Subject: Framework tender, robot arms for teaching cells

Good morning,

We buy workshop equipment for technical colleges, by open tender. The next framework contract covers a small six-axis industrial arm with a small vacuum tool, for guarded teaching cells. We expect to call off 1,500 a year.

The arm must carry 3 kg at the flange and reach 541 mm from its upright axis to the wrist centre. Students should see factory pace, so every axis must reach at least 450°/s. It feeds from one side of the cell to the other and needs at least 300° of turn at the base. The tool must tilt at least 100° either way. We look for repeatability within 0.05 mm. The vacuum tool picks flat parts of up to 0.2 kg.

The arm stands on a slotted table, on four M8 studs in a 150 mm square that stand 26 mm high. Its foot may cover 200 x 200 mm. Two technicians lift it in, so 30 kg is the limit. The tool flange must follow ISO 9409-1-31.5-4-M5. Colleges own other tools, so four air lines at 6 bar, a 24 V, 1 A supply and six signals must be available at the forearm.

The cells are dry and indoors; we ask for IP40. Use is about 1,000 hours a year for eight years, by beginners. The arm must hold its pose when the emergency stop cuts the power, and a wrong program must not drive a joint past its range. The control cabinet, with servo amplifiers for 200 V motors, is a separate lot.

Bids above 8,500 euros per arm, without cabinet, will not be ranked. Bidders should have what a machine builder normally has: welding, turning, sheet metal, assembly, milling and painting, and regular suppliers of forgings, mouldings, electronics, extrusions, castings, gears and printed parts.

Kind regards,
Equipment purchasing

## Design

**What the load does at each joint**

I put the shoulder axis A2 20 mm ahead of the base axis and 345 mm above the table. Upper arm and forearm are 260 mm each, and the forearm axis lies 20 mm above the elbow axis. Stretched, that gives 20 + 260 + √(260² + 20²) = 541 mm to the wrist centre. The flange is 75 mm further out.

The worst static case is the arm held level. At A2 the payload alone asks for 3 × 9.81 × 0.595 = 17.5 N m. With the links and their drives I estimate 55 N m, and 21 N m at the elbow A3. Both are to be confirmed on the first arm. At the wrist, A5 needs 3 × 9.81 × 0.075 = 2.2 N m for a load at the flange face.

**Gearing that is fast and has no play**

Repeatability of 0.05 mm at this reach rules out plain gear trains with backlash. I choose strain wave reducers with their own crossed roller output bearings, and 7,000 rpm servo motors. Each motor has a spring-applied brake, meant to hold the pose when power goes, and an absolute encoder.

A2 has a 400 W motor of 1.27 N m, a 42 to 40 tooth belt stage and an 80 to 1 unit. After 0.25 N m of drag and 15% mesh loss it gives (1.27 × 40/42 − 0.25) × 80 × 0.85 = 65 N m continuously, against 55. A counterbalance is therefore not needed. The amplifiers must limit the peak to the reducer's 178 N m. A3, with 200 W and a total ratio of 77, gives 26 N m against 21. A5, with 50 W and 60 to 1, gives 5.4 N m.

A1 carries no weight moment about its axis. It gives 51 N m continuously and 127 N m at peak for acceleration. A4 and A6 give 7.8 and 3.7 N m. A2 and A3 are the tightest for speed: 7,000 rpm through 76 and 77 to 1 is 551 and 548°/s, and I rate them at 529 and 538.

**Motors beside the joints**

A motor directly behind each reducer would save the belts. At A2 the reducer's input end lies 67 mm from the middle of the arm and the motor is 110 mm long, so it would end at 177 mm, 92 mm outside the column's cover. At A1 it would block the only straight way for cables. A1 to A5 therefore have toothed belts, with each motor laid alongside inside its link. Slotted motor plates set the tension, so there are no idlers. Only A6 is direct, because its 50 W motor fits inside the wrist.

**Cables through the axes**

An outside loop would be simpler to replace, but with 340° of base travel it would catch on the cell. The harness runs inside. It rises through the hollow A1 reducer, passes the bores of the support bearings at A2 and A3, and goes through the A4 reducer to a pocket in the forearm. Flanged acetal tubes keep it off the fast hollow shafts.

At A1, 323 mm of harness takes 170° of twist, or 526°/m. At A4 it is 170° over 302 mm, or 563°/m. Wires, screened pairs and 3 mm hoses lie loose there so that each can twist by itself. The hoses are still wearing parts.

One board in the base reads the six encoders, which saves a cable from each to the cabinet.

**Links held on both sides**

The link arm sits between two cheeks of the column, and the elbow between two prongs of the link arm. The reducer is on the left. A thin ball bearing on the right shares the side load and leaves a bore for the harness. Each of these two reducers stands 20 mm or more into the next link, which must be pushed on from the right, so each right side is a separate plate, set by two dowels. One dowel sits in a hole and the other in a slot.

The link arm is bowed. Its hollow front clears the column when A2 dips 50° below level, and clears the elbow nose when A3 folds to 155°. The wrist swings in a fork with a vee-shaped floor, which allows ±120°.

**Castings, covers and the price**

The 30 kg limit rules out iron. Milling from solid is accurate, but the link arm alone would start as a block of about 370 × 144 × 105 mm, or 15 kg. Pressure die casting needs costly dies and cannot easily form the closed rooms for motors. At 1,500 a year and this price, I choose gravity die castings in A356-T6 for the eight structural pieces, six of them with sand cores. They need draft, even walls and milled seats.

Nine PC-ABS covers with 2.5 mm walls close the openings. Motor plates and brackets are laser-cut, and the A5 input shaft, cable liners and tool flange are turned.

Twelve M4 screws hold the link arm to its reducer. At 5.6 kN each and a friction of 0.15 on a 57 mm circle they hold 12 × 5,600 × 0.15 × 0.0285 = 287 N m, against the 178 N m peak. A steel ring spreads the heads over the aluminium.

**When a student's program runs away**

Fixed stops lie just behind the software limits. On A1 a lug meets a sleeved 12 mm pin, 105 mm from the axis. A2 and A3 have rubber pads with metal behind them, and A5 has two buffers. With software limits alone, a wrong program could wind up the harness at A4 and the tool lead at A6, so these two have stops as well.

On A4 a 5 mm pin in the back of the forearm meets a steel collar under one screw of the reducer, 37 mm from the axis. The 16 N m peak pushes there with 16 / 0.037 = 432 N, and the screw's 3.2 kN hold 480 N at a friction of 0.15. On A6 a 5 mm pin in the rim of the tool flange, 5.5 mm behind its face, meets another in the nose ring. The 12 N m peak gives 12 / 0.0314 = 382 N, 11.4 mm outside the rim, and the pin needs 382 × 11.4 / 20.8 = 209 MPa to carry that without folding, which plain steel has.

Such stops work only within one turn. A4 therefore has ±170°, and A6 has 340° in all, from −240° to 100°. That includes the −180° at which the cup picks and the 0° at which the gauge pin sets the axis; the tender sets no range for either. A full-speed runaway at full reach carries more energy than a pad can absorb. The pins of A1, A4 and A6 would then bend and be changed, for which the forearm must come off at A4, and the castings must be inspected. Whether the joints stay in range is open: I must work out the energy at each stop and enlarge those that fall short.

**The vacuum tool**

An adapter, a plate and a block carry an ejector and a 40 mm cup. A 20 mm cup would hold 11 N, over five times the weight of a 0.2 kg part. But when A1 swings at full speed and reach, the part, up to 60 mm beyond the wrist centre, pulls sideways with 0.2 × 9.25² × 0.60 = 10.3 N, and at a friction of 0.5 that cup would resist only 0.5 × (11 − 2) = 4.5 N. The 40 mm cup holds four times as much, 44 N, and resists 0.5 × (44 − 2) = 21 N, but needs parts with room for it. The ejector's wing is bent forward 30° to clear the forearm. A turned probe sits on a bracket at the elbow, and the cell's own grey line is tied to the forearm.

**Building and servicing it**

Reducers and motors are built up on the bench. The arm then grows from the base upwards: reducer, motor, belt, next link, support plate. The harness is drawn in while base and forearm are still open. Then come the wrist, connector plate, board and covers. A 4 mm gauge pin in paired holes or notches sets each axis to its reference angle.

Belts A2, A3 and A5 lie under side covers. Those of A1 and A4 go round the harness, which must be unplugged at its nearer end to change them.

**Check against the tender**

- Payload 3 kg: to be tested. By estimate the static torque suffices for a load centred at the flange face, with 65 N m against 55 at A2.
- Reach: met, 541 mm.
- Speed: met by motor speed, 529°/s at the slowest axis against 450.
- Base turn: met, 340° against 300°. Tool tilt: met, ±120° against ±100°.
- Repeatability: to be tested.
- Parts of 0.2 kg: met at rest, 44 N against 2, if the cup has room. By estimate the 40 mm cup also holds them at full speed and reach, with 21 N against 10.3. Fast swings are to be tested. The buyer must be asked for the smallest part, as one under 40 mm needs another cup.
- Table: met. The foot covers 181 × 179 mm of the 200 × 200 allowed, though the connector box overhangs it at the back, and washer and nut end 24.4 mm up the 26 mm studs.
- Mass: met, 27.1 kg with the tool, of 30.
- Flange and forearm services: met. Four M5 threads on a 31.5 mm circle; four air ports with 10 bar fittings; a 1.5 A socket with the 24 V, 1 A supply and six signals.
- IP40: to be tested. The gaps between turning links are 1 mm, which is the limit for the test wire. That leaves no tolerance, so they must first be narrowed or given a lip.
- 8,000 hours: to be tested, once the life of reducers, bearings and belts is worked out. The twisted hoses will need changing.
- Pose held without power: every motor has a brake; to be tested. Its torque must be had from the maker; A2 needs at least 55 / 76 = 0.72 N m at the motor.
- Joint range: fixed stops on all six axes. Those of A4 and A6 hold 16 and 12 N m by the sums above, but the motors could give 39 and 18, so the cabinet's lot must include torque limits; a runaway at full speed is to be tested.
- Price: not costed; to be done before the bid, against 8,500 euros. Castings, two motor frame sizes, bought pulleys and no counterbalance serve it.

Three weak spots remain. The right prong plate keeps only 1.4 mm of metal between two screw recesses and its cable window, whose upper edge must be lowered before release. The tool lead would be too short for ±350° at A6, and it bends tightly when A5 is also at its limit; it must be tried over the 340° that A6 has. The heavy places of the link arm, elbow and forearm castings may hold small voids, so the first ones should be X-rayed.

design.py (build123d, millimetres) builds the pieces and their assembly, and ends with product, the parts list, where each made piece names the folder of its shop programs. Part 1 of 4:

FILE: design.py
"""Six-axis table robot, 3 kg payload, 541 mm reach, with a small vacuum tool."""
import math
from bisect import bisect
from collections import Counter, namedtuple
from functools import cache
from itertools import accumulate

from build123d import *


# Each link has its own frame: x along the link, y along its hinge (+y is the robot's left), z up or toward its back.
# ---- axes
SHOULDER = (20, 345)  # A2 ahead of A1 and above the table
ARM_LENGTH, ELBOW_OFFSET, FOREARM_LENGTH, FLANGE_REACH = 260, 20, 260, 75
POSE = {1: 41, 2: -53, 3: 86, 4: 64, 5: -57, 6: -45}
LIMITS = {1: (-170, 170), 2: (-170, 50), 3: (-110, 155), 4: (-170, 170), 5: (-120, 120), 6: (-240, 100)}
SPEEDS = {1: 530, 2: 529, 3: 538, 4: 600, 5: 600, 6: 800}

# ---- castings and covers
DRAFT = 2
WALL, COVER_WALL, CAST_FILLET = 5, 2.5, 3
JOINT_GAP, SEAM = 1, 0.5
GATE_POCKET = (8, 0.6)  # room in the seat of a large cover for the stub of its gate
PLATE_DOWEL, DOWEL_SLOT = (4, 4.5), 1  # a side plate takes one dowel in a hole and the other in a slot; travel of all dowel slots

# ---- base
FOOT, FOOT_HEIGHT, FOOT_CORNER, FOOT_EDGE, FOOT_BLEND, FOOT_DRAFT = 179, 19, 14, 3, 7, 1.5
BASE_HEIGHT, BASE_RADIUS, BASE_TAPER = 181, 93, 1.4
BOX_BACK, BOX_HALF = -160, 76
BOX_PROFILE = [(BOX_BACK, 76), (-132, 48), (-14, 24), (-14, BASE_HEIGHT + 9), (BOX_BACK, BASE_HEIGHT + 9)]
PANEL_PROFILE = [(-150, 82), (-124, 56), (-70, 46), (100, 46), (100, BASE_HEIGHT + 9), (-150, BASE_HEIGHT + 9)]
PANEL_SEAM = 53  # the side covers end this far from the middle

# ---- column; rows: z, back and front of the cheeks, radius of the cone, radius that the left cheek may reach
SKIRT_BOTTOM, CHEEK_RADIUS = BASE_HEIGHT + JOINT_GAP, 60
COLUMN_ROWS = [(SKIRT_BOTTOM - 25, -70, 30, 93, 93), (204, -76, 40, 93, 93), (216, -80, 46, 88, 99), (238, -80, 46, 71, 107), (265, -76, 46, 54, 107), (292, -66, 56, 36, 107), (320, -55, 75, 20, 130)]
CHEEK_RIGHT, CHEEK_LEFT, COLUMN_RIM = -46, 33.5, 56
COLUMN_HALF = 85
SADDLE, SADDLE_KNEE, SADDLE_SLOPE = 273, 18, 34
SADDLE_PROFILE = [(-110, SADDLE), (SADDLE_KNEE, SADDLE), (110, SADDLE - (110 - SADDLE_KNEE) * math.tan(math.radians(SADDLE_SLOPE))), (110, 425), (-110, 425)]
FRONT_LUG = [(80, 185), (115, 185), (115, 196), (97, 201), (89, 211), (80, 211)]
REAR_LUG = [(-116, 206), (-74, 206), (-74, 218), (-116, 218)]
LUG_HALF, LUG_BLEND = 9, 8

# ---- link arm; outlines run anticlockwise round circles: x, z, radius, radius of the arc to the next circle (negative: hollow)
BARREL_RADIUS, PRONG_RADIUS = 61.5, 49
BOW = [(0, 0, BARREL_RADIUS, -215), (ARM_LENGTH, 0, PRONG_RADIUS, 380)]
PRONG_ROOT, ROOT_CORNER = 78, 20
ARM_RIGHT, PRONG_LEFT, ARM_RIM, ARM_HALF = -45, 46, 60, 88
COVER_TAPER, COVER_BEVEL, BEVEL_ROUND = 12, 11, 4
THROAT = [(107, -50), (165, 2), (164, 28), (136, 105), (330, 105), (330, -70), (130, -70)]  # the elbow swings in here

# ---- elbow, forearm, wrist; rows: x, bottom, top, half width, fullness
NOSE, NOSE_RADIUS, ELBOW_RADIUS = 120, 48, 53.5
ELBOW_RIGHT, ELBOW_LEFT = ARM_RIGHT + JOINT_GAP, PRONG_LEFT - JOINT_GAP
ELBOW_ROWS = [(-67, -45, 70.5, 43, 5.5), (26, -47, 70.5, 43, 7), (53, -41, 71, 43, 8), (95, -32, 68.5, 45, 2.6), (NOSE + 4, ELBOW_OFFSET - NOSE_RADIUS, ELBOW_OFFSET + NOSE_RADIUS, NOSE_RADIUS + 1, 2)]
ELBOW_BACK = 70  # depth of the rounded back
CAP_SEAT, CAP_END = 55, 84
FOREARM_BACK = NOSE + JOINT_GAP - FOREARM_LENGTH
FOREARM_ROWS = [(FOREARM_BACK - 4, -48, 48, 46, 2), (-128, -48, 48, 58, 2.8), (-108, -48, 46, 65, 4.2), (-60, -45, 43, 66, 4.6), (-6, -41, 41, 68, 6), (41, -41, 41, 68, 6)]
FOREARM_TIP = 40
WRIST_HALF, FOREARM_RIM, FOREARM_HALF = 39, 50, 62.5
FORK_APEX, FORK_SLOPE, FORK_BEND = -50.2, 120, 8  # the floor of the fork is a vee that lets the wrist swing to its limits
FORK_LIP, LIP_SLOPE = 48, 160  # where the floor rolls over into the forearm's back
FORK_COVER = [(-107, 6, 26, 60), (-104, -21, 20, 500), (0, 0, 38, 300)]
WRIST_NOSE, WRIST_BACK = 48, 38
WRIST_ROWS = [(-43, -41, 41, 40, 4.5), (2, -42, 42, 41, 4.5), (26, -40, 40, 40, 3), (WRIST_NOSE + 4, -37, 37, 37, 2)]
POCKET, POCKET_FLOOR, INTERFACE_THICK = (-132, -78, -45, -3), 25, 6  # recess for air and signal ports: x from, to, y from, to

# ---- drives
# Strain wave units, their outlines
# z = 0 is the face of the flange away from the output; face and length: output face above it, and input end below the output face.
# drag: N m that the seals and grease take at the input, with no load
Gear = namedtuple("Gear", "name ratio rated peak drag grams flange thick circle count screw body depth face length bore out out_circle out_count out_screw hub hub_circle hub_count hub_screw spigot")
GEAR_25 = Gear("hollow high-torque unit 25", 50, 51, 127, 0.56, 2000, 115, 9, 102, 12, 4, 90, 27.5, 21, 54.5, 29, 76, 57, 12, 4, 43, 37, 6, 3, 31)
GEAR_LIFT = GEAR_25._replace(name="high-torque unit 25, oil-filled", ratio=80, rated=82, peak=178, drag=0.25, bore=0, hub=30, hub_circle=20, hub_count=4, spigot=8)
GEAR_20 = Gear("hollow high-torque unit 20", 50, 33, 73, 0.36, 1350, 95, 8, 84, 12, 3, 74, 25.5, 19, 50.5, 21, 62, 46, 8, 4, 35, 29, 6, 3, 23)
GEAR_17 = Gear("hollow unit 17", 30, 8.8, 16, 0.3, 980, 84, 7, 74, 12, 3, 64, 28.5, 20, 55.5, 19, 54, 40, 12, 3, 31, 25.4, 6, 2.5, 21)
GEAR_BEND = Gear("flat unit 14 for an input shaft", 80, 5.4, 16, 0.04, 330, 68, 4, 61, 8, 3, 54, 0, 23, 23.5, 0, 34, 24, 6, 3, 18, 0, 0, 0, 8)
GEAR_ROLL = GEAR_BEND._replace(name="flat gearhead 14", ratio=50, rated=3.7, peak=12, drag=0.05, grams=380, out_circle=12.5, out_count=4)
MESH_EFFICIENCY, PILOT_DEPTH = 0.85, 2
# By output screw: the dowel that clocks a link on its reducer, and how deep it stands in the output. A steel ring lies under the screw heads of A1 to A4.
# The dowel slips into an F8 hole, so that no press loads the output bearing; the ring (A1 to A3) or the floor of a blind slot (A4, A5) shuts it in.
OUTPUT_DOWELS, DOWEL_SUNK, BLIND_SLOT, PRESSURE_RING = {4: (5, 10), 3: (3, 8)}, {4: 4.3, 3: 5.5}, 2.8, 1.5
# The input shaft of A5 takes the belt's pull on a ball bearing at each side of the wave generator. The input cover shuts the first in; the second floats in the output.
HEAD_BEARING, TAIL_BEARING = (12, 21, 5), (6, 13, 5)
INPUT_COVER, INPUT_LIP, INPUT_CIRCLE, INPUT_SUNK, HEAD_PLAY = 50, 0.8, 40, 3.2, 0.1  # the cover seats on its floor and leaves the bearing this end play
INPUT_COLLAR, COLLAR_WIDTH, WAVE_WIDTH, SHAFT_FLAT, INPUT_END = 14, 1, 6.3, 0.5, -6.7
HEAD_END = INPUT_LIP + HEAD_BEARING[2]
INPUT_THICK = HEAD_END + HEAD_PLAY
WAVE_START = HEAD_END + COLLAR_WIDTH
TAIL_START = WAVE_START + WAVE_WIDTH + 1
PULLEY_FLOOR = GEAR_BEND.face - GEAR_BEND.length - INPUT_END + 0.2  # under the end washer, clear of the shaft
# AC servo motors, with shafts and sockets to the robot maker's order: rated N m and A; lengths of stator, brake and encoder;
# plate: thickness of what carries it; reach and nose: from the face to the middle of the belt and to the washer on the shaft's end
Motor = namedtuple("Motor", "watts torque amps grams frame stator brake encoder cap pilot circle ears screw flange plate shaft reach nose")
MOTOR_400 = Motor(400, 1.27, 2.5, 1550, 60, 58, 30, 22, 40, 50, 70, 4, 4, 6, 4, 14, 17, 19)
MOTOR_200 = MOTOR_400._replace(watts=200, torque=0.64, amps=1.5, grams=1150, stator=45)
MOTOR_50 = Motor(50, 0.16, 0.6, 450, 40, 32, 24, 16, 34, 30, 46, 4, 3, 5, 3, 8, 15, 17)
MOTOR_100 = MOTOR_50._replace(watts=100, torque=0.32, amps=0.9, grams=560, stator=44, cap=30, ears=2, plate=5, reach=11, nose=15.8)
# By shaft: key to DIN 6885 with its depths in shaft and hub; screw and washer that draw the pulley against the shaft's shoulder
ShaftEnd = namedtuple("ShaftEnd", "key length in_shaft in_hub screw washer")
SHAFT_SHOULDER, SHAFT_ENDS = 3, {14: ShaftEnd(5, 12, 3, 2.3, 5, (5.3, 18, 1.5)), 8: ShaftEnd(2, 8, 1.2, 1, 3, (3.2, 11, 1))}
INPUT_KEY = SHAFT_ENDS[GEAR_BEND.spigot]._replace(length=6)
# Belt stages, 3GT profile: teeth of the motor pulley, the reducer pulley and the belt; belt width; where the motor lies, seen from the reducer
Drive = namedtuple("Drive", "gear motor small large teeth width heading")
DRIVES = {1: Drive(GEAR_25, MOTOR_400, 36, 50, 73, 9, 0), 2: Drive(GEAR_LIFT, MOTOR_400, 42, 40, 122, 9, 243.5), 3: Drive(GEAR_20, MOTOR_200, 30, 46, 135, 9, 170.5),
          4: Drive(GEAR_17, MOTOR_100, 19, 36, 48, 6, 124), 5: Drive(GEAR_BEND, MOTOR_50, 32, 24, 92, 6, 190), 6: Drive(GEAR_ROLL, MOTOR_50, 1, 1, 0, 0, 0)}
# The belts of A1 and A4 go round the harness, which is unplugged at its nearer end to change them
BELT_PITCH, BELT_LAND, BELT_BACK, BELT_TOOTH, GROOVE_DEPTH, GROOVE_RADIUS, GROOVE_LIP = 3, 0.38, 0.8, (2, 1.14), 1.17, 1.04, 0.25
PULLEY_WIDTH = {9: 12, 6: 8}
SEAT = {1: 172, 2: CHEEK_LEFT, 3: 39.5, 4: NOSE + JOINT_GAP + PILOT_DEPTH - GEAR_17.face, 5: 49.5, 6: 40}  # where each reducer's z = 0 lies along its axis
BEARINGS = {2: (60, 78, 10), 3: (50, 65, 7), 5: (30, 42, 7)}  # opposite the reducers; each floats on its journal against a wave washer
WAVE_THICK, WAVE_FITTED, WAVE_PRESS = 0.3, 1, 0.1
LINERS = {1: (24, 1.5, 88, 42, 34, 2), 4: (18, 1, 75, 33, 26, 5)}  # cable tubes: diameter, wall, length, flange, screw circle, flange thickness
# End stops lie just behind the software limits. On A1 the column's front lug meets a sleeved pin, which bends before a casting breaks and is then changed.
# On A2 and A3 casting meets casting over a pad, and on A5 over a buffer.
STOP_AT, STOP_PIN, STOP_SUNK, STOP_SLEEVE, STOP_BOSS = (-105, 0), (12, 45), 25, (11.8, 16, 19), (32, 150)
STOP_PAD, PAD_CORNER, BUFFER, BUFFER_HEIGHT = (12, 36, 5), 2, 8, 5
SADDLE_PADS, THROAT_PADS = (-84.5, 54), (14, -46)  # from the saddle's knee and from the throat's two corners
# On A4 a dowel in the forearm's back meets a collar under one screw of the reducer. On A6 a dowel in the flange's rim meets one in the nose ring.
ROLL_STOP, STOP_COLLAR, COLLAR_SCREW = (5, 9), (3.2, 7, 6), 3  # dowel hole: diameter, depth; collar; which of the screws
RIM_STOP, RIM_LEVEL, RING_STOP, RING_STOP_AT = (5, 8), -8, (5, 10), (31.8, 200)  # dowel holes; level behind the flange's face; radius and angle in the ring
# At these angles a 4 mm gauge goes into a pair of reamed holes (A1, A2, A3, A5) or of notches (A4, A6)
MASTERING, GAUGE, GAUGE_RADIUS, NOTCH = {1: 20, 2: -90, 3: 90, 4: 0, 5: 0, 6: 0}, 4, {1: 99, 2: 48, 3: 41, 4: 47.5, 5: 31, 6: 20.25}, 6
SLIP, TIGHT, BEARING_TIGHT = 0.02, 0.01, 0.006  # clearance of pilots, taken off the shaft; interference of a pressed hub, and of an inner ring on its k5 seat

# ---- fasteners
# Cap screws are class 12.9 and button screws 10.9. All have thread locker, except those of the plastic covers, which have a nylon patch.
# The reducers' screws are tightened to 4.5 N m (M4, 5.6 kN), 1.9 N m (M3, 3.2 kN) and 1.3 N m (M3 with a button head, 2.2 kN).
PITCH = {2.5: 0.45, 3: 0.5, 4: 0.7, 5: 0.8, 6: 1, 8: 1.25}
CLEARANCE = {2.5: 2.9, 3: 3.4, 4: 4.5, 5: 5.5, 6: 6.6, 8: 9}
HEAD = {2.5: 4.5, 3: 5.5, 4: 7, 5: 8.5, 6: 10, 8: 13}
KEY = {2.5: 2, 3: 2.5, 4: 3, 5: 4, 6: 5, 8: 6}


# ================================================================ layout of the inside and of every hole
def polar(radius, angle, centre=(0, 0)):
    return centre[0] + radius * math.cos(math.radians(angle)), centre[1] + radius * math.sin(math.radians(angle))


def bearing_of(a, b):
    return math.degrees(math.atan2(b[1] - a[1], b[0] - a[0]))


def ring(circle, count, start=0, centre=(0, 0)):
    return [polar(circle / 2, start + 360 * k / count, centre) for k in range(count)]


def corners_of(u, v, centre=(0, 0)):
    return [(centre[0] + a * u / 2, centre[1] + b * v / 2) for a, b in ((1, 1), (-1, 1), (-1, -1), (1, -1))]


def pitch_radius(teeth):
    return teeth * BELT_PITCH / (2 * math.pi)


def belt_span(drive):
    """Distance between the pulleys at which the belt is tight, and the slant of its runs in radians."""
    large, small, span = pitch_radius(drive.large), pitch_radius(drive.small), 50
    for _ in range(20):
        slant = math.asin((large - small) / span)
        span = (drive.teeth * BELT_PITCH - large * (math.pi + 2 * slant) - small * (math.pi - 2 * slant)) / (2 * math.cos(slant))
    return span, slant


# kind: tap, drill, ream, sunk (countersunk), lead (a chamfer on the mouth), seat (bored to H7, with a lead-in), bore (milled clear) or slot (milled to H7 across). out points out of the metal.
Holes = namedtuple("Holes", "kind d depth spots out pitch along", defaults=[0, None])
WAYS = {"+X": (1, 0, 0), "-X": (-1, 0, 0), "+Y": (0, 1, 0), "-Y": (0, -1, 0), "+Z": (0, 0, 1), "-Z": (0, 0, -1)}
LEAD_IN, TAP_RUNOUT, SUNK_HEAD = 0.5, 2.5, 2.24  # chamfer; pitches drilled past a thread; countersink over screw diameter
CENTRE = [(0, 0)]


def holes(kind, d, depth, face, level, spots, pitch=0):
    """Holes in the face that looks along an axis at level; spots are given in the two other coordinates."""
    k = "XYZ".index(face[1])
    return Holes(kind, d, depth, [(*s[:k], level, *s[k:]) for s in spots], WAYS[face], pitch)


def flange_spots(gear, centre=(0, 0)):
    return ring(gear.circle, gear.count, 0, centre)


def output_spots(gear, centre=(0, 0)):
    return ring(gear.out_circle, gear.out_count, 180 / gear.out_count, centre)


def dowel_slot(d, depth, face, level, spot, pivot=(0, 0)):
    """It points at the pilot or the other dowel, so its flanks clock the piece whatever the distance between the two"""
    here, there = holes("slot", d, depth, face, level, [spot, pivot]).spots
    return Holes("slot", d, depth, [here], WAYS[face], along=(Vector(there) - Vector(here)).normalized())


def output_dowel(gear):
    """It stands between two output screws"""
    return holes("ream", OUTPUT_DOWELS[gear.out_screw][0] + SLIP, DOWEL_SUNK[gear.out_screw], "+Z", gear.face, [(gear.out_circle / 2, 0)])


def output_slot(gear, face, level, depth):
    return dowel_slot(OUTPUT_DOWELS[gear.out_screw][0], depth, face, level, (gear.out_circle / 2, 0))


def motor_spots(motor, centre=(0, 0)):
    return ring(motor.circle, motor.ears, 45, centre)


def liner_spots(axis):
    return ring(LINERS[axis][4], 2, 90)


ELBOW_AXIS, ROLL_AXIS = (ARM_LENGTH, 0), (0, ELBOW_OFFSET)
MOTOR_AT = {n: polar(belt_span(DRIVES[n])[0], DRIVES[n].heading, centre) for n, centre in {1: (0, 0), 2: SHOULDER, 3: ELBOW_AXIS, 4: ROLL_AXIS, 5: (0, 0)}.items()}
MOTOR_FACE = {1: 115.5, 2: COLUMN_RIM, 3: ARM_RIM, 4: 52.5, 5: 39}
PLATE_EARS = {1: [(38, -59), (38, 59)], 2: [(4, 222), (4, 250), (-45, 277)], 3: [(122, 64), (156, 40), (156, 2)], 4: [(12, 59), (26, 59)], 5: [(-105, 11), (-84, 11)]}
PLATE_SCREW, TENSION = {1: 5, 2: 4, 3: 4, 4: 3, 5: 3}, 3  # screw size and length of travel in the slots

# ---- base
DECK_UNDER, BASE_MOUTH, BOTTOM_RECESS, BOTTOM_THICK = 160, 164, 4, 1.5
BOLT_SQUARE, BOLT_SEAT, BOLT_FACING = 150, 16, (63, 182)  # facing: cutter diameter, square of its centres
BOTTOM_SCREWS, BOTTOM_RADII = ring(182, 4, 45), (BASE_MOUTH / 2 + 3, 8.5)
BOARD_SIZE, BOARD_AT, BOARD_THICK, STANDOFF = (54, 84), (-40, 0), 1.6, 8
BOARD_SCREWS = corners_of(BOARD_SIZE[0] - 9, BOARD_SIZE[1] - 9)
ENCODER_HEADERS, DATA_HEADER = {n: (21, 11 * (n - 3.5)) for n in DRIVES}, (-21.5, 0)
BASE_CLIP, BASE_CLIP_LEVEL = (-64, 15), 82  # a post under the deck holds the harness
FOOT_CLIP, FOOT_CLIP_LEVEL, CLIP_LUG = (11, 44), 24, 14  # a lug holds it again just over the floor, so that A1 twists the base's whole height of it
PORT_PLATE, PORT_THICK = (-66, 66, 83, 179), 5
PORT_SCREWS = corners_of(118, 76, (0, 131))
POWER_PORT, POWER_CUTOUT, POWER_SCREWS = (29, 131), (35, 65), corners_of(32, 83)  # heavy-duty housing, size 10B
DATA_PORT, USER_PORT, AIR_PORTS, EARTH_PORTS = (-39, 110), (-10, 108), corners_of(20, 18, (-30, 145)), [(-2, 158), (-2, 132)]
FLANK = bearing_of((0, 0), (BOX_BACK, BOX_HALF)) - math.degrees(math.acos((BASE_RADIUS - 1) / math.hypot(BOX_BACK, BOX_HALF)))  # the way a flat flank looks


def panel_holes(kind, depth, side, inset):
    """The three screws of a side cover stand square to the hull."""
    made = []
    for angle, run, z, flat in ((45, 0, 168, 0), (45, 0, 60, 0), (FLANK, 122, 168, 1)):
        x, y = polar(run, angle + 90, polar(BASE_RADIUS - flat - inset - (BASE_HEIGHT - z) * math.tan(math.radians(BASE_TAPER)), angle))
        made.append(Holes(kind, 3, depth, [(x, side * y, z)], (*polar(1, side * angle), 0)))
    return made


BASE_HOLES = {
    "reducer well": holes("bore", GEAR_25.flange + 3, BASE_HEIGHT - SEAT[1], "+Z", BASE_HEIGHT, CENTRE),
    "reducer seat": holes("seat", GEAR_25.body, SEAT[1] - DECK_UNDER + 1, "+Z", SEAT[1], CENTRE),
    "reducer screws": holes("tap", 4, 9, "+Z", SEAT[1], flange_spots(GEAR_25)),
    "stop": holes("ream", STOP_PIN[0], STOP_SUNK, "+Z", BASE_HEIGHT, [STOP_AT]),
    "gauge": holes("ream", GAUGE, 5, "+Z", BASE_HEIGHT, [polar(-GAUGE_RADIUS[1], MASTERING[1])]),
    "clip": holes("tap", 4, 10, "-Z", BASE_CLIP_LEVEL, [BASE_CLIP]),
    "foot clip": holes("tap", 4, 10, "-Z", FOOT_CLIP_LEVEL, [FOOT_CLIP]),
    "table bolts": holes("drill", 9, BOLT_SEAT + 4, "-Z", 0, corners_of(BOLT_SQUARE, BOLT_SQUARE)),
    "table pins": holes("ream", 6, 9, "-Z", 0, [(-56, 80), (-56, -80)]),
    "bottom screws": holes("tap", 3, 6, "-Z", BOTTOM_RECESS, BOTTOM_SCREWS),
    "motor plate screws": holes("tap", 5, 10, "-Z", MOTOR_FACE[1] + MOTOR_400.plate, PLATE_EARS[1]),
    "connector plate screws": holes("tap", 4, 11, "-X", BOX_BACK, PORT_SCREWS),
    **{f"cover screw {side} {k}": h for side in (1, -1) for k, h in enumerate(panel_holes("tap", 7, side, COVER_WALL))}}
PORT_HOLES = {
    "screws": holes("drill", 4.5, PORT_THICK, "-X", BOX_BACK - PORT_THICK, PORT_SCREWS),
    "motor socket screws": holes("tap", 4, PORT_THICK, "-X", BOX_BACK - PORT_THICK, [(POWER_PORT[0] + y, POWER_PORT[1] + z) for y, z in POWER_SCREWS]),
    "signal sockets": holes("tap", 16, PORT_THICK, "-X", BOX_BACK - PORT_THICK, [DATA_PORT, USER_PORT], 1.5),
    "air unions": holes("tap", 10, PORT_THICK, "-X", BOX_BACK - PORT_THICK, AIR_PORTS, 1),
    "earth screws": holes("tap", 4, PORT_THICK, "+X", BOX_BACK, EARTH_PORTS)}

# ---- column
WEB = 6  # metal under the heads of the output screws
COLUMN_UNDER = SEAT[1] + GEAR_25.face - PILOT_DEPTH
COLUMN_FLOOR = COLUMN_UNDER + PILOT_DEPTH + WEB
COLUMN_BAY = [(-69, COLUMN_FLOOR + 1.5), (62, COLUMN_FLOOR + 1.5), (38, 236), (34, 254), (15, SADDLE - WALL), (-69, SADDLE - WALL)]
FLOOR_FACING = (16, 33)  # cutter diameter; how far it goes from the axis
SADDLE_PORT, SHEET, SHEET_BEND = (70, (0, -2.5)), 1, 8  # opening for the driver, and its lid
CHEEK_THICK, CHEEK_FOOT, CHEEK_HALF = 8, 192, 74
CHEEK_SCREWS, CHEEK_DOWELS = [(46, 217), (30, 236), (4, 267), (-28, 267), (-56, 267)], [(-42, 267), (28, 251)]
COLUMN_COVER_SCREWS = [(-33, 315), (26, 285), (-57, 198), (60, 203)]
CHEEK_CLIP, COLUMN_GATE = (-17, 284), (SHOULDER[0], 403.5)
COLUMN_HOLES = {
    "output pilot": holes("seat", GEAR_25.out, PILOT_DEPTH, "-Z", COLUMN_UNDER, CENTRE),
    "liner seat": holes("seat", LINERS[1][0], WEB + 2, "-Z", COLUMN_UNDER + PILOT_DEPTH, CENTRE),
    "liner screws": holes("tap", 3, WEB + 2, "-Z", COLUMN_UNDER + PILOT_DEPTH, liner_spots(1)),
    "output screws": holes("drill", 4.5, WEB + 2, "-Z", COLUMN_UNDER + PILOT_DEPTH, output_spots(GEAR_25)),
    "output dowel": output_slot(GEAR_25, "-Z", COLUMN_UNDER + PILOT_DEPTH, WEB + 1),
    "gauge": holes("ream", GAUGE, REAR_LUG[2][1] - REAR_LUG[0][1], "-Z", REAR_LUG[0][1], [(-GAUGE_RADIUS[1], 0)]),
    "reducer seat": holes("seat", GEAR_25.body, COLUMN_RIM - SEAT[2] + 0.5, "-Y", SEAT[2], [SHOULDER]),
    "reducer screws": holes("tap", 4, 9, "-Y", SEAT[2], flange_spots(GEAR_25, SHOULDER)),
    "cheek plate screws": holes("tap", 4, 12, "-Y", CHEEK_RIGHT, CHEEK_SCREWS),
    "cheek plate dowels": holes("ream", 4, 6, "-Y", CHEEK_RIGHT, CHEEK_DOWELS),
    "motor plate screws": holes("tap", 4, 12, "+Y", COLUMN_RIM, PLATE_EARS[2]),
    "cover screws": holes("tap", 4, 12, "+Y", COLUMN_RIM, COLUMN_COVER_SCREWS),
    "gate relief": holes("bore", *GATE_POCKET, "+Y", COLUMN_RIM, [COLUMN_GATE]),
    "lid screws": holes("tap", 3, WALL + 1, "+Z", SADDLE, [(-43, -24), (-43, 14)]),
    "lug screw": holes("tap", 5, 13, "+Z", REAR_LUG[2][1], [(-107, 0)])}
CHEEK_HOLES = {
    "screw heads": holes("bore", 8, 4.4, "-Y", CHEEK_RIGHT - CHEEK_THICK, CHEEK_SCREWS),
    "screws": holes("drill", 4.5, CHEEK_THICK, "-Y", CHEEK_RIGHT - CHEEK_THICK, CHEEK_SCREWS),
    "cover screws": holes("tap", 4, CHEEK_THICK, "-Y", CHEEK_RIGHT - CHEEK_THICK, COLUMN_COVER_SCREWS),
    "clip": holes("tap", 4, CHEEK_THICK, "-Y", CHEEK_RIGHT - CHEEK_THICK, [CHEEK_CLIP]),
    "dowel": holes("ream", *PLATE_DOWEL, "+Y", CHEEK_RIGHT, CHEEK_DOWELS[:1]),
    "second dowel": dowel_slot(*PLATE_DOWEL, "+Y", CHEEK_RIGHT, *CHEEK_DOWELS[::-1]),
    "gauge": holes("ream", GAUGE, CHEEK_THICK, "+Y", CHEEK_RIGHT, [polar(-GAUGE_RADIUS[2], -MASTERING[2], SHOULDER)])}

# ---- link arm
ARM_LEFT, ARM_WEB = CHEEK_LEFT - JOINT_GAP, SEAT[2] - GEAR_25.face
# The core follows the back of the reducer's well, so that the wall stays even
ARM_BACK = ARM_WEB - WEB - 1.5
ARM_CORING, BLANK_BOSS = [(22, ARM_LEFT - WALL), (22, 17), (4, ARM_BACK)], (12, 16)  # boss: diameter, level of its end
WELL_WALL = [(0, ARM_BACK), (94, ARM_BACK), (128, ARM_BACK + 12), (128, ARM_LEFT), (0, ARM_LEFT)]
ARM_WINDOW = [(90.5, 0), (145, 0), (147, 36), (139, 62), (96, 62), (90.5, 42)]
PRONG_WINDOW = [(92, 1), (145, 1), (147, 36), (139, 62), (96, 62), (92, 42)]
PRONG_TROUGH, TROUGH_FLOOR = (125, 170, 38, 61), 4  # the harness leaves the window in this
PRONG_SCREWS, PRONG_DOWELS = [(104, -13), (128, -10), (155, 10), (104, 69), (130, 69)], [(155, 24), (85, 22)]
ARM_COVER_SCREWS = [(89, 62), (91, -12), (244, 46), (223, -25)]
PRONG_CLIP, ARM_GATE = (182, 32), (ARM_LENGTH + 47, 0)
BLANKS = {1: [(38.5, 52.5)], -1: [(72, -24)]}  # sunk screws close the threads for a hose holder
ARM_HOLES = {
    "reducer well": holes("bore", GEAR_25.flange + 1.4, 13, "+Y", ARM_LEFT, CENTRE),
    "reducer room": holes("bore", GEAR_25.body + 2, ARM_LEFT - 13 - ARM_WEB - PILOT_DEPTH, "+Y", ARM_LEFT - 13, CENTRE),
    "output pilot": holes("seat", GEAR_25.out, PILOT_DEPTH, "+Y", ARM_WEB + PILOT_DEPTH, CENTRE),
    "output screws": holes("drill", 4.5, WEB + 2, "+Y", ARM_WEB, output_spots(GEAR_25)),
    "output dowel": output_slot(GEAR_LIFT, "+Y", ARM_WEB, WEB + 1),
    "motor plate screws": holes("tap", 4, 11, "+Y", ARM_RIM, PLATE_EARS[3]),
    "cover screws": holes("tap", 3, 7, "+Y", ARM_RIM, ARM_COVER_SCREWS),
    "gate relief": holes("bore", *GATE_POCKET, "+Y", ARM_RIM, [ARM_GATE]),
    "web facing": holes("bore", 72, ARM_WEB - WEB - ARM_RIGHT, "-Y", ARM_RIGHT, CENTRE),
    "bearing seat": holes("seat", *BEARINGS[2][1:], "-Y", ARM_RIGHT, CENTRE),
    "reducer seat": holes("seat", GEAR_20.body, ARM_RIM - SEAT[3] + 2, "-Y", SEAT[3], [ELBOW_AXIS]),
    "reducer screws": holes("tap", 3, 9, "-Y", SEAT[3], flange_spots(GEAR_20, ELBOW_AXIS)),
    "gauge": holes("ream", GAUGE, 6, "-Y", ARM_RIGHT, [(-GAUGE_RADIUS[2], 0)]),
    "left blank head": holes("bore", 8, 4.4, "+Y", ARM_LEFT, BLANKS[1]),
    "left blank": holes("tap", 4, 7.5, "+Y", ARM_LEFT - 4.4, BLANKS[1]),
    "right blank head": holes("bore", 6.5, 2, "-Y", ARM_RIGHT, BLANKS[-1]),
    "right blank": holes("tap", 3, 6, "-Y", ARM_RIGHT + 2, BLANKS[-1]),
    "prong plate screws": holes("tap", 5, 11, "-Y", ARM_RIGHT, PRONG_SCREWS),
    "prong plate dowels": holes("ream", 4, 6, "-Y", ARM_RIGHT, PRONG_DOWELS)}
PRONG_THICK = ARM_RIM + ARM_RIGHT
PRONG_HOLES = {
    "screw heads": holes("bore", 10, 7, "-Y", -ARM_RIM, PRONG_SCREWS),
    "screws": holes("drill", 5.5, PRONG_THICK, "-Y", -ARM_RIM, PRONG_SCREWS),
    "cover screws": holes("tap", 3, 7, "-Y", -ARM_RIM, ARM_COVER_SCREWS),
    "clip": holes("tap", 4, 8, "-Y", -ARM_RIM, [PRONG_CLIP]),
    "gate relief": holes("bore", *GATE_POCKET, "-Y", -ARM_RIM, [ARM_GATE]),
    "dowel": holes("ream", *PLATE_DOWEL, "+Y", ARM_RIGHT, PRONG_DOWELS[:1]),
    "second dowel": dowel_slot(*PLATE_DOWEL, "+Y", ARM_RIGHT, *PRONG_DOWELS[::-1]),
    "gauge": holes("ream", GAUGE, PRONG_THICK, "+Y", ARM_RIGHT, [(ARM_LENGTH - GAUGE_RADIUS[3], 0)])}

# ---- elbow
ELBOW_WEB = SEAT[3] - GEAR_20.face
ELBOW_BAY = [(-52, -14), (-30, -36), (26, -36), (73, -20), (73, 90), (-52, 90)]
CAP_SCREWS, CAP_GATE = [(-15, 25), (77, 20), (77, -20)], (-45, 0)
ELBOW_CLIP, ELBOW_CLIP_LEVEL = (0, 8), -32
MOTOR_POST, POST_CUTTER = ((MOTOR_FACE[4] + MOTOR_100.plate, 68), (8, 30.5), (42, 64)), 10  # its milled back carries motor 4
# A spacer holds the probe bracket clear of the link arm, so that A3 keeps its range
BRACKET_X, BRACKET_Z, BRACKET_THICK, BRACKET_SCREWS = (94.5, 114.5), (4, 152), 8, [(99.5, 14), (109.5, 14)]
BRACKET_PAD, BRACKET_FACE, SPACER_TOP = 52, ARM_HALF + 3, 24
ELBOW_HOLES = {
    "reducer well": holes("bore", GEAR_20.flange + 2, 17.5, "+Y", ELBOW_LEFT, CENTRE),
    "reducer room": holes("bore", GEAR_20.body + 2, ELBOW_LEFT - 17.5 - ELBOW_WEB - PILOT_DEPTH, "+Y", ELBOW_LEFT - 17.5, CENTRE),
    "output pilot": holes("seat", GEAR_20.out, PILOT_DEPTH, "+Y", ELBOW_WEB + PILOT_DEPTH, CENTRE),
    "output screws": holes("drill", 4.5, WEB + 2, "+Y", ELBOW_WEB, output_spots(GEAR_20)),
    "output dowel": output_slot(GEAR_20, "+Y", ELBOW_WEB, WEB + 1),
    "bracket screws": holes("tap", 4, 9.2, "+Y", BRACKET_PAD, BRACKET_SCREWS),
    "web facing": holes("bore", 60, ELBOW_WEB - WEB - ELBOW_RIGHT, "-Y", ELBOW_RIGHT, CENTRE),
    "bearing seat": holes("seat", *BEARINGS[3][1:], "-Y", ELBOW_RIGHT, CENTRE),
    "nose well": holes("bore", GEAR_17.flange + 1, NOSE - SEAT[4], "+X", NOSE, [ROLL_AXIS]),
    "reducer seat": holes("seat", GEAR_17.body, GEAR_17.depth + 3.5, "+X", SEAT[4], [ROLL_AXIS]),
    "reducer screws": holes("tap", 3, 10.5, "+X", SEAT[4], flange_spots(GEAR_17, ROLL_AXIS)),
    "motor plate screws": holes("tap", 3, 7.5, "-X", MOTOR_POST[0][0], PLATE_EARS[4]),
    "clip": holes("tap", 4, 9, "+Z", ELBOW_CLIP_LEVEL, [ELBOW_CLIP]),
    "gauge": holes("ream", GAUGE, 6, "-Y", ELBOW_RIGHT, [polar(-GAUGE_RADIUS[3], MASTERING[3])]),
    "gate relief": holes("bore", *GATE_POCKET, "+Z", CAP_SEAT, [CAP_GATE]),
    "cap screws": holes("tap", 3, 6.5, "+Z", CAP_SEAT, CAP_SCREWS)}
PROBE_START, PROBE_SLANT, PROBE_SCREWS, PROBE_FLAT = (99, 134), 41, (4, 14), (4, 28)  # flat: from the axis, length
PROBE_PROFILE = [(0, 0), (9, 0), (10, 0.5), (10, 62), (26, 78), (26, 109), (24, 110), (0, 110)]
PROBE_HOLES = {"screws": holes("tap", 3, 9, "+X", PROBE_FLAT[0], [(0, z) for z in PROBE_SCREWS])}
SPACER_HOLES = {"screws": holes("drill", CLEARANCE[4], BRACKET_FACE - BRACKET_PAD, "+Y", BRACKET_FACE, BRACKET_SCREWS)}
BRACKET_HOLES = {"foot": holes("drill", CLEARANCE[4], BRACKET_THICK, "+Y", BRACKET_FACE + BRACKET_THICK, BRACKET_SCREWS),
                 "probe": holes("drill", CLEARANCE[3], BRACKET_THICK, "+Y", BRACKET_FACE + BRACKET_THICK, [polar(run, PROBE_SLANT, PROBE_START) for run in PROBE_SCREWS])}

# ---- forearm
FOREARM_WEB = FOREARM_BACK + PILOT_DEPTH + WEB
FOREARM_BAY = [(FOREARM_WEB + 1, -30), (-118, -39), (-77.5, -39), (-55, 0), (-76, 36), (FOREARM_WEB + 1, 36)]
BELT_POCKET = (-116.6, -72.3, -38.8, 18)
FORK_SCREWS = {-1: [(-58, 27), (-33, 16), (31, -10), (-124, 10)], 1: [(-52, 25), (-44, -32), (-124, 10)]}
TRUNNION_FLANGE, TRUNNION_THICK, TRUNNION_SPIGOT, TRUNNION_BORE, TRUNNION_SCREWS = 52, 3, 34, 24, ring(43, 4, 45)
TRUNNION_FLARE = 5  # its mouth lets the leads of motor 6 sweep out in one wide bend
FORK_CLIP, FORK_EARTH = (-95, 19), (-58, -22)
TAB_SCREW, TAB_SLANT, TAB_SIZE, TAB_TIE = (-125.5, -32), 118, (18, 7, 2), 12.5  # the tool hose is tied to this tab
TAB_SEAT, TAB_LIFT = -48, 5
GATE_RELIEF, GATE_SPOT = (6, GATE_POCKET[1]), [(FORK_COVER[-1][2], 0)]  # room in each seat for the stub of the cover's gate
TIE_THICK, TIE_SIDE, TIE_END, TIE_Z = 1.5, 15.25, -76, (6, 15)  # the bracket to which the harness is tied ahead of A4
TIE_FOOT = FOREARM_WEB + LINERS[4][5]
TIE_PATH = [(TIE_FOOT + TIE_THICK / 2, 11), (TIE_FOOT + TIE_THICK / 2, TIE_SIDE), (TIE_END, TIE_SIDE)]
SHIELD_HALF, SHIELD_LEG, SHIELD_STUD = 30, 44, 36
AIR_OUTLETS, TOOL_SOCKET, INTERFACE_SCREWS = [(-93, -10), (-93, -21), (-97, -31.5), (-107.5, -36)], (-114, -13), [(-126, -37), (-83, -29)]


def fork_holes(kind, d, depth, lift):
    """One hole in each flank of the fork's floor."""
    x, z = polar(lift, FORK_SLOPE - 90, polar(SHIELD_STUD, FORK_SLOPE, (FORK_APEX, 0)))
    u, w = polar(1, FORK_SLOPE - 90)
    return [Holes(kind, d, depth, [(x, 0, side * z)], (u, 0, side * w)) for side in (1, -1)]


FOREARM_HOLES = {
    "output pilot": holes("seat", GEAR_17.out, PILOT_DEPTH, "-X", FOREARM_BACK, CENTRE),
    "liner seat": holes("seat", LINERS[4][0], WEB + 2, "-X", FOREARM_BACK + PILOT_DEPTH, CENTRE),
    "liner screws": holes("tap", 3, WEB + 2, "-X", FOREARM_BACK + PILOT_DEPTH, liner_spots(4)),
    "output screws": holes("drill", 3.4, WEB + 1, "-X", FOREARM_BACK + PILOT_DEPTH, output_spots(GEAR_17)),
    "output dowel": output_slot(GEAR_17, "-X", FOREARM_BACK + PILOT_DEPTH, BLIND_SLOT),
    "stop": holes("ream", *ROLL_STOP, "-X", FOREARM_BACK, [(0, -GEAR_17.circle / 2)]),
    "web facing": holes("bore", 47, FORK_APEX - FOREARM_WEB, "+X", FORK_APEX, CENTRE),
    "reducer well": holes("bore", GEAR_BEND.flange + 0.6, FOREARM_RIM - SEAT[5] + GEAR_BEND.thick, "+Y", FOREARM_RIM, CENTRE),
    "reducer seat": holes("seat", GEAR_BEND.body, 7, "+Y", SEAT[5] - GEAR_BEND.thick, CENTRE),
    "reducer screws": holes("tap", 3, 6.5, "+Y", SEAT[5] - GEAR_BEND.thick, flange_spots(GEAR_BEND)),
    "motor plate screws": holes("tap", 3, 8.5, "+Y", MOTOR_FACE[5], PLATE_EARS[5]),
    "left cover screws": holes("tap", 3, 6.5, "+Y", FOREARM_RIM, FORK_SCREWS[1]),
    "left gate relief": holes("bore", *GATE_RELIEF, "+Y", FOREARM_RIM, GATE_SPOT),
    "trunnion well": holes("bore", TRUNNION_FLANGE + 0.6, TRUNNION_THICK, "-Y", -FOREARM_RIM, CENTRE),
    "trunnion seat": holes("seat", TRUNNION_SPIGOT, 8, "-Y", TRUNNION_THICK - FOREARM_RIM, CENTRE),
    "trunnion screws": holes("tap", 3, 8, "-Y", TRUNNION_THICK - FOREARM_RIM, TRUNNION_SCREWS),
    "right cover screws": holes("tap", 3, 6.5, "-Y", -FOREARM_RIM, FORK_SCREWS[-1]),
    "right gate relief": holes("bore", *GATE_RELIEF, "-Y", -FOREARM_RIM, GATE_SPOT),
    "clip": holes("tap", 4, 8, "-Y", -FOREARM_RIM, [FORK_CLIP]),
    "earth screw": holes("tap", 4, 6.5, "-Y", -FOREARM_RIM, [FORK_EARTH]),
    "gauge": holes("ream", GAUGE, FOREARM_RIM - WRIST_HALF, "-Y", -FOREARM_RIM, [(GAUGE_RADIUS[5], 0)]),
    "hose tab seat": holes("bore", 7, FOREARM_RIM + TAB_SEAT, "-Y", -FOREARM_RIM, [TAB_SCREW]),
    "hose tab": holes("tap", 3, 6.5, "-Y", TAB_SEAT, [TAB_SCREW]),
    "interface screws": holes("tap", 3, 6, "+Z", POCKET_FLOOR, INTERFACE_SCREWS),
    **{f"buffer {k}": h for k, h in enumerate(fork_holes("tap", 4, 5.5, 0))}}
INTERFACE_HOLES = {
    "screws": holes("drill", 3.4, INTERFACE_THICK, "+Z", POCKET_FLOOR + INTERFACE_THICK, INTERFACE_SCREWS),
    "air ports": holes("tap", 5, INTERFACE_THICK, "+Z", POCKET_FLOOR + INTERFACE_THICK, AIR_OUTLETS),
    "socket": holes("tap", 8, INTERFACE_THICK, "+Z", POCKET_FLOOR + INTERFACE_THICK, [TOOL_SOCKET], 1)}
TRUNNION_HOLES = {"screws": holes("drill", 3.4, TRUNNION_THICK, "-Z", 0, TRUNNION_SCREWS)}
INPUT_SCREWS = ring(INPUT_CIRCLE, 4, 45)
INPUT_COVER_HOLES = {"screw heads": holes("bore", 6, INPUT_SUNK, "-Z", 0, INPUT_SCREWS), "screws": holes("drill", CLEARANCE[3], INPUT_THICK, "-Z", 0, INPUT_SCREWS)}
INPUT_SHAFT_HOLES = {"end screw": holes("tap", INPUT_KEY.screw, 8, "-Z", INPUT_END, CENTRE)}

# ---- wrist
WRIST_WEB, WRIST_WALL = SEAT[5] - GEAR_BEND.face, 4
WRIST_HOLES = {
    "reducer room": holes("bore", GEAR_BEND.body + 1.5, WRIST_HALF - WRIST_WEB - PILOT_DEPTH, "+Y", WRIST_HALF, CENTRE),
    "output pilot": holes("seat", GEAR_BEND.out, PILOT_DEPTH, "+Y", WRIST_WEB + PILOT_DEPTH, CENTRE),
    "output screws": holes("drill", 3.4, WRIST_WALL + 2, "+Y", WRIST_WEB, output_spots(GEAR_BEND)),
    "output dowel": output_slot(GEAR_BEND, "+Y", WRIST_WEB, BLIND_SLOT),
    "web facing": holes("bore", 38, WRIST_HALF + WRIST_WEB - WRIST_WALL, "-Y", -WRIST_HALF, CENTRE),
    "bearing seat": holes("seat", *BEARINGS[5][1:], "-Y", -WRIST_HALF, CENTRE),
    "gauge": holes("ream", GAUGE, 5, "-Y", -WRIST_HALF, [polar(GAUGE_RADIUS[5], MASTERING[5])]),
    "reducer seat": holes("seat", GEAR_ROLL.flange, WRIST_NOSE - SEAT[6], "+X", WRIST_NOSE, CENTRE),
    "reducer screws": holes("tap", 3, 7.5, "+X", SEAT[6], flange_spots(GEAR_ROLL))}
RING_DIAMETER, RING_START, RING_LENGTH, RING_SUNK, RING_LIP = 73, SEAT[6] + GEAR_ROLL.thick, 20, 5, 3.5
RING_HOLES = {"screw heads": holes("bore", 6, RING_SUNK, "+Z", RING_LENGTH, flange_spots(GEAR_ROLL)), "screws": holes("drill", 3.4, RING_LENGTH, "+Z", RING_LENGTH, flange_spots(GEAR_ROLL)),
              "stop": holes("ream", *RING_STOP, "+Z", RING_LENGTH, [polar(*RING_STOP_AT)])}
# Tool flange to ISO 9409-1-31.5-4-M5; z = 0 is its face
FLANGE_PILOT, FLANGE_RECESS, FLANGE_CIRCLE, FLANGE_THICK, FLANGE_WEB = 40, 20, 31.5, FLANGE_REACH - SEAT[6] - GEAR_ROLL.face, 3
TOOL_SCREWS, TOOL_PIN = ring(FLANGE_CIRCLE, 4, 45), [(FLANGE_CIRCLE / 2, 0)]
DRIVE_PIN = holes("ream", 4, 5, "+Z", GEAR_ROLL.face, [(-13.5, 0)])  # clocks the flange on reducer 6 and carries its torque
FLANGE_HOLES = {"tool screws": holes("tap", 5, 8, "+Z", 0, TOOL_SCREWS), "pin": holes("ream", 5, 6.5, "+Z", 0, TOOL_PIN),
                "drive pin": holes("ream", DRIVE_PIN.d, 5.5, "-Z", -FLANGE_THICK, [spot[:2] for spot in DRIVE_PIN.spots]),
                "stop": holes("ream", *RIM_STOP, "+Y", FLANGE_PILOT / 2, [(0, RIM_LEVEL)]),
                "output screws": holes("drill", 3.4, FLANGE_WEB, "+Z", FLANGE_WEB - FLANGE_THICK, output_spots(GEAR_ROLL))}

# ---- vacuum tool, on the flange's face
ADAPTER, ADAPTER_THICK, TOOL_PLATE, BLOCK, BLOCK_THICK = 56, 7, 3, 48, 14
BLOCK_FOOT = ADAPTER_THICK + TOOL_PLATE
# Two dowels and two screws make one unit of adapter, plate and block, which fit only one way
TOOL_DOWELS, TOOL_TIES, ADAPTER_SPIGOT = [(-20, 0), (3, -19)], ring(47, 2, 135), 5.5
# The ejector's wing is bent forward, so that it clears the forearm at the limits of A5
WING_X, WING_KNEE, WING_BEND, WING_LENGTH = (-31, -3), (-30, ADAPTER_THICK + TOOL_PLATE / 2), 30, 68
WING_PATH = [(-BLOCK / 2, WING_KNEE[1]), WING_KNEE, polar(WING_LENGTH, 180 - WING_BEND, WING_KNEE)]
WING = Pos(0, *WING_KNEE) * Rot(-WING_BEND, 0, 0) * Pos(0, 0, TOOL_PLATE / 2)
FINGER_X, FINGER_END, FINGER_TIE = (-23, -17), 112, 105  # hose and lead are tied to this finger, which lies behind them
EJECTOR_AT, EJECTOR_SIZE, EJECTOR_SCREWS = (-17, -38), (30, 62, 14), [(9, 22), (-9, -20)]
EJECTOR_PLACE = WING * Pos(*EJECTOR_AT)
EJECTOR_HOLES = {"exhaust": holes("tap", 5, 5, "+Z", EJECTOR_SIZE[2], [(-8, 6)]), "vacuum": holes("tap", 5, 5, "+Z", EJECTOR_SIZE[2], [(7, -22)]),
                 "supply": holes("tap", 5, 5, "-Y", -EJECTOR_SIZE[1] / 2, [(-3, 7)])}
ADAPTER_HOLES = {"screws": holes("drill", 5.5, ADAPTER_THICK, "-Z", 0, TOOL_SCREWS), "pin": holes("ream", 5, ADAPTER_THICK, "-Z", 0, TOOL_PIN), "pin mouth": holes("lead", 5, LEAD_IN, "-Z", 0, TOOL_PIN),
                 "dowel": holes("ream", 4, ADAPTER_THICK, "-Z", 0, TOOL_DOWELS[:1]), "second dowel": dowel_slot(4, ADAPTER_THICK + 0.5, "-Z", 0, *TOOL_DOWELS[::-1]),
                 "ties": holes("sunk", 3, ADAPTER_THICK, "-Z", 0, TOOL_TIES)}
TOOL_PLATE_HOLES = {"ejector screws": Holes("tap", 3, TOOL_PLATE, [tuple((EJECTOR_PLACE * Pos(*spot)).position) for spot in EJECTOR_SCREWS], tuple(Plane(WING).z_dir))}
# The holder is turned on the nipple to its tilt, and a nut locks it there; the threads have sealant
NIPPLE_AT, NIPPLE_HEXAGON, NIPPLE_LENGTH, LOCK_NUT = (19, BLOCK_FOOT + 10), 5.5, 8.5, 2.5
HOLDER, HOLDER_LENGTH, HOLDER_BACK, HOLDER_FLAT, HOLDER_TILT = 22, 24, 5, 10, 40
HOLDER_FRONT = HOLDER_LENGTH - HOLDER_BACK
BLOCK_HOLES = {"screws": holes("drill", 5.5, BLOCK_THICK, "+Z", BLOCK_FOOT + BLOCK_THICK, TOOL_SCREWS),
               "dowels": holes("ream", 4, 7.5, "-Z", BLOCK_FOOT, TOOL_DOWELS), "ties": holes("tap", 3, 8, "-Z", BLOCK_FOOT, TOOL_TIES),
               "vacuum passage": holes("drill", 2.5, BLOCK / 2 + 2, "+X", BLOCK / 2, [NIPPLE_AT]),
               "outlet": holes("tap", 5, 6, "+X", BLOCK / 2, [NIPPLE_AT]), "inlet": holes("tap", 5, 5, "+Y", BLOCK / 2, [(0, NIPPLE_AT[1])])}
HOLDER_HOLES = {"vacuum passage": holes("drill", 2.5, HOLDER_FRONT + 1, "+Z", HOLDER_FRONT, CENTRE),
                "cup": holes("tap", 5, 6, "+Z", HOLDER_FRONT, CENTRE), "nipple": holes("tap", 5, 8, "-X", -HOLDER_FLAT, CENTRE)}

# ================================================================ form helpers
def rounded_outline(circles, inset=0):
    """A face bounded by circles and the lines or arcs that touch them."""
    spans = []
    for (*a, ra, bow), (*b, rb, _) in zip(circles, circles[1:] + circles[:1]):
        way, apart = bearing_of(a, b), math.dist(a, b)
        if bow:
            p, q = abs(bow - ra), abs(bow - rb)
            centre = polar(p, way + math.copysign(math.degrees(math.acos((p * p + apart * apart - q * q) / (2 * p * apart))), bow), a)
            leave, land = (bearing_of(centre, c) + 180 * (bow < 0) for c in (a, b))
        else:
            leave = land = way - math.degrees(math.acos((ra - rb) / apart))
        spans.append((polar(ra - inset, leave, a), leave, polar(rb - inset, land, b), land, bow))
    with BuildSketch() as face:
        with BuildLine():
            for (start, leave, end, land, bow), following in zip(spans, spans[1:] + spans[:1]):
                if bow:
                    TangentArc(start, end, tangent=polar(1, leave + 90))
                else:
                    Line(start, end)
                TangentArc(end, following[0], tangent=polar(1, land + 90))
        make_face()
    return face.sketch


def polygon(corners, radius=0):
    with BuildSketch() as face:
        Polygon(*corners, align=None)
        if radius:
            fillet(face.vertices(), radius)
    return face.sketch


def disc(diameter, centre=(0, 0)):
    return Face(Wire.make_circle(diameter / 2, Plane(Vector(*centre))))


def oblong(u0, u1, v0, v1, radius=0):
    return polygon([(u0, v0), (u1, v0), (u1, v1), (u0, v1)], radius)


def across(face, y0, y1, taper=0, edge=0):
    """A side view (x, z) extruded from y0 to y1, drawn in by taper, its far edge rounded."""
    with BuildPart() as body:
        with BuildSketch(Plane.XZ.offset(-y0)):
            add(face)
        way = (0, math.copysign(1, y1 - y0), 0)
        extrude(amount=abs(y1 - y0), dir=way)
        if taper:
            draft(body.faces().filter_by(Plane.XZ, reverse=True), Plane((0, y0, 0), z_dir=way), taper)
        if edge:
            fillet(body.faces().sort_by(Axis((0, 0, 0), way))[-1].edges(), edge)
    return body.part


def both_ways(face, y0, y1, taper=DRAFT, edge=0):
    """The same, drawn in to both sides of the parting plane y = 0."""
    return across(face, 0, y0, taper, edge) + across(face, 0, y1, taper, edge)


def bay(face, y0, y1):
    """A cored room between two walls, with fillets to both."""
    return across(face, (y0 + y1) / 2, y0, edge=CAST_FILLET) + across(face, (y0 + y1) / 2, y1, edge=CAST_FILLET)


def upright(face, z0, z1, taper=0):
    """A plan extruded from z0 to z1."""
    with BuildPart() as body:
        with BuildSketch(Plane.XY.offset(z0)):
            add(face)
        way = (0, 0, math.copysign(1, z1 - z0))
        extrude(amount=abs(z1 - z0), dir=way)
        if taper:
            draft(body.faces().filter_by(Plane.XY, reverse=True), Plane((0, 0, z0), z_dir=way), taper)
    return body.part


def lengthwise(face, x0, x1):
    """An end view (y, z) extruded from x0 to x1."""
    with BuildPart() as body:
        with BuildSketch(Plane.YZ.offset(x0)):
            add(face)
        extrude(amount=abs(x1 - x0), dir=(math.copysign(1, x1 - x0), 0, 0))
    return body.part


def strip(corners, thickness, radius):
    """The edge view of a bent sheet whose middle runs through corners; radius is inside the bends."""
    with BuildSketch() as face:
        with BuildLine():
            FilletPolyline(*corners, radius=radius + thickness / 2)
        trace(line_width=thickness)
    return face.sketch


def zone(x=(-500, 500), y=(-500, 500), z=(-500, 500)):
    x, y, z = sorted(x), sorted(y), sorted(z)
    return Solid.make_box(x[1] - x[0], y[1] - y[0], z[1] - z[0], Plane((x[0], y[0], z[0])))


def rod(diameter, start, end):
    along = Vector(end) - Vector(start)
    return Solid.make_cylinder(diameter / 2, along.length, Plane(Vector(start), z_dir=along))


def rod_y(diameter, spot, y0, y1):
    return rod(diameter, (spot[0], y0, spot[1]), (spot[0], y1, spot[1]))


def turned(profile):
    """A solid of revolution about z from (diameter, z) corners."""
    with BuildPart() as body:
        with BuildSketch(Plane.XZ):
            Polygon(*[(d / 2, z) for d, z in profile], align=None)
        revolve(axis=Axis.Z)
    return body.part


def pitch_of(group):
    return group.pitch or PITCH[group.d]


def slot_mouth(group):
    with BuildSketch(Plane(group.spots[0], x_dir=group.along, z_dir=group.out)) as mouth:
        SlotCenterToCenter(DOWEL_SLOT, group.d)
    return mouth.sketch.face()


def hole_bodies(*groups):
    """What the tools take out for these groups of holes."""
    bodies = []
    for group in groups:
        d, depth = group.d, group.depth
        if group.kind == "slot":
            bodies.append(Solid.extrude(slot_mouth(group), Vector(group.out) * -depth))
            continue
        if group.kind == "tap":
            core, end = d - pitch_of(group), depth + TAP_RUNOUT * pitch_of(group)
            side = [(d, 0), (d, -depth), (core, -depth), (core, -end)]
        elif group.kind == "seat":
            side = [(d + 2 * LEAD_IN, 0), (d, -LEAD_IN), (d, -depth)]
        elif group.kind == "lead":
            side = [(d + 2 * depth, 0), (d, -depth)]
        elif group.kind == "sunk":
            side = [(SUNK_HEAD * d, 1), (SUNK_HEAD * d, 0), (CLEARANCE[d], (CLEARANCE[d] - SUNK_HEAD * d) / 2), (CLEARANCE[d], -depth)]
        elif group.kind == "ream":
            side = [(d, 0), (d, -depth), (d - 0.2, -depth), (d - 0.2, -depth - 1)]
        else:
            side = [(d, 0), (d, -depth)]
        tool = turned([(0, side[0][1]), *side, (0, side[-1][1])])
        bodies += [Plane(spot, z_dir=group.out) * tool for spot in group.spots]
    return bodies


def section(x, bottom, top, half, power, slope):
    """The outline across a link at x. power: 2 an ellipse, 6 nearly square. Both halves lean in from the parting by slope."""
    middle, high, edges = (bottom + top) / 2, (top - bottom) / 2, []
    lean = min(slope * half, 0.6 * high)
    turns = [k * math.pi / 400 for k in range(401)]
    spread = [abs(math.sin(t)) ** (2 / power) if 0 < k < 400 else 0 for k, t in enumerate(turns)]
    for side in (half, -half):
        fine = [Vector(x, side * s, middle + (high - lean * s) * math.copysign(abs(math.cos(t)) ** (2 / power), math.cos(t))) for t, s in zip(turns, spread)]
        run = [0, *accumulate((b - a).length for a, b in zip(fine, fine[1:]))]
        spots = [(bisect(run, s := run[-1] * k / 12) - 1, s) for k in range(1, 12)]
        points = [fine[0], *(fine[i] + (fine[i + 1] - fine[i]) * ((s - run[i]) / (run[i + 1] - run[i])) for i, s in spots), fine[-1]]
        ways = [Vector(0, way * side, -lean).normalized() * (run[-1] / 12) for way in (1, -1)]
        edges.append(Edge.make_spline(points, ways, parameters=list(range(13)), scale=False))
    return Wire(edges)


def round_end(row, depth):
    """Rows that close a link over depth, like a barrel about y."""
    x, bottom, top, half, power = row
    middle, high = (bottom + top) / 2, (top - bottom) / 2
    return [(x + depth * (1 - math.sqrt(1 - f * f)), middle - high * f, middle + high * f, half * (1 - 1.3 * (1 - f) ** 4), power)
            for f in (0.12, 0.2, 0.3, 0.4, 0.5, 0.6, 0.7, 0.8, 0.87, 0.93, 0.97, 0.99, 1)]


def evened(rows, count=22):
    """Rows at even steps, on curves through the given ones that never overshoot them."""
    steps = [math.hypot(b[0] - a[0], max(abs(v - u) for u, v in zip(a[1:4], b[1:4]))) for a, b in zip(rows, rows[1:])]
    rates = [[(v - u) / h for u, v in zip(a, b)] for a, b, h in zip(rows, rows[1:], steps)]
    slopes = [rates[0], *([2 * p * q / (p + q) if p * q > 0 else 0 for p, q in zip(a, b)] for a, b in zip(rates, rates[1:])), rates[-1]]
    out = []
    for i in range(count):
        s, k = i * sum(steps) / (count - 1), 0
        while k < len(steps) - 1 and s > steps[k]:
            s, k = s - steps[k], k + 1
        t, h = s / steps[k], steps[k]
        out.append([(1 + 2 * t) * (1 - t) ** 2 * a + t * (1 - t) ** 2 * h * p + t * t * (3 - 2 * t) * b + t * t * (t - 1) * h * q
                    for a, b, p, q in zip(rows[k], rows[k + 1], slopes[k], slopes[k + 1])])
    return out


def sculpted(rows, wall=0, back=0, tip=0):
    """A smooth link along x, lofted through its rows; with wall, the room inside it. back, tip: depth of a rounded end."""
    rows = [(x, bottom + wall, top - wall, half - wall, power) for x, bottom, top, half, power in rows]
    if back:
        rows = round_end((rows[0][0] + wall, *rows[0][1:]), back - wall) + rows[1:]
    if tip:
        rows = rows[:-1] + round_end((rows[-1][0] - wall, *rows[-1][1:]), wall - tip)[::-1]
    rows = evened(rows)
    near = [(rows[max(k - 1, 0)], rows[min(k + 1, len(rows) - 1)]) for k in range(len(rows))]
    steep = [min(math.hypot(1, max(abs(b[1] - a[1]), abs(b[2] - a[2])) / (b[0] - a[0])), 4) for a, b in near]
    return Solid.make_loft([section(*row, math.tan(math.radians(DRAFT)) * s * min(row[4] - 2, 1)) for row, s in zip(rows, steep)])


# ================================================================ skins
def flank_plan(radius):
    edge = [polar(run, FLANK - 90, polar(radius - 1, FLANK)) for run in (-180, 130)]
    return polygon([(x, -y) for x, y in edge] + edge[::-1])


@cache
def base_hull(inset=0):
    """Barrel and rear box, with the flat flanks that run from one into the other."""
    radius = BASE_RADIUS - inset
    with BuildPart() as hull:
        add(both_ways(polygon([(BOX_BACK - 10, BOX_PROFILE[0][1] + 10), *BOX_PROFILE[1:4], (BOX_BACK - 10, BOX_PROFILE[4][1])], 8), -100, 100))
        add(upright(disc(2 * radius), BASE_HEIGHT, 10, BASE_TAPER))
        add(upright(flank_plan(radius), BASE_HEIGHT, 0, BASE_TAPER), mode=Mode.INTERSECT)
        add(zone(x=(-500, BOX_BACK)), mode=Mode.SUBTRACT)
    return hull.part


def panel_zone(side, inset=0):
    with BuildSketch() as face:
        add(polygon(PANEL_PROFILE, 6))
        if inset:
            offset(amount=-inset)
    return across(face.sketch, side * (PANEL_SEAM + inset), side * 100, -DRAFT)
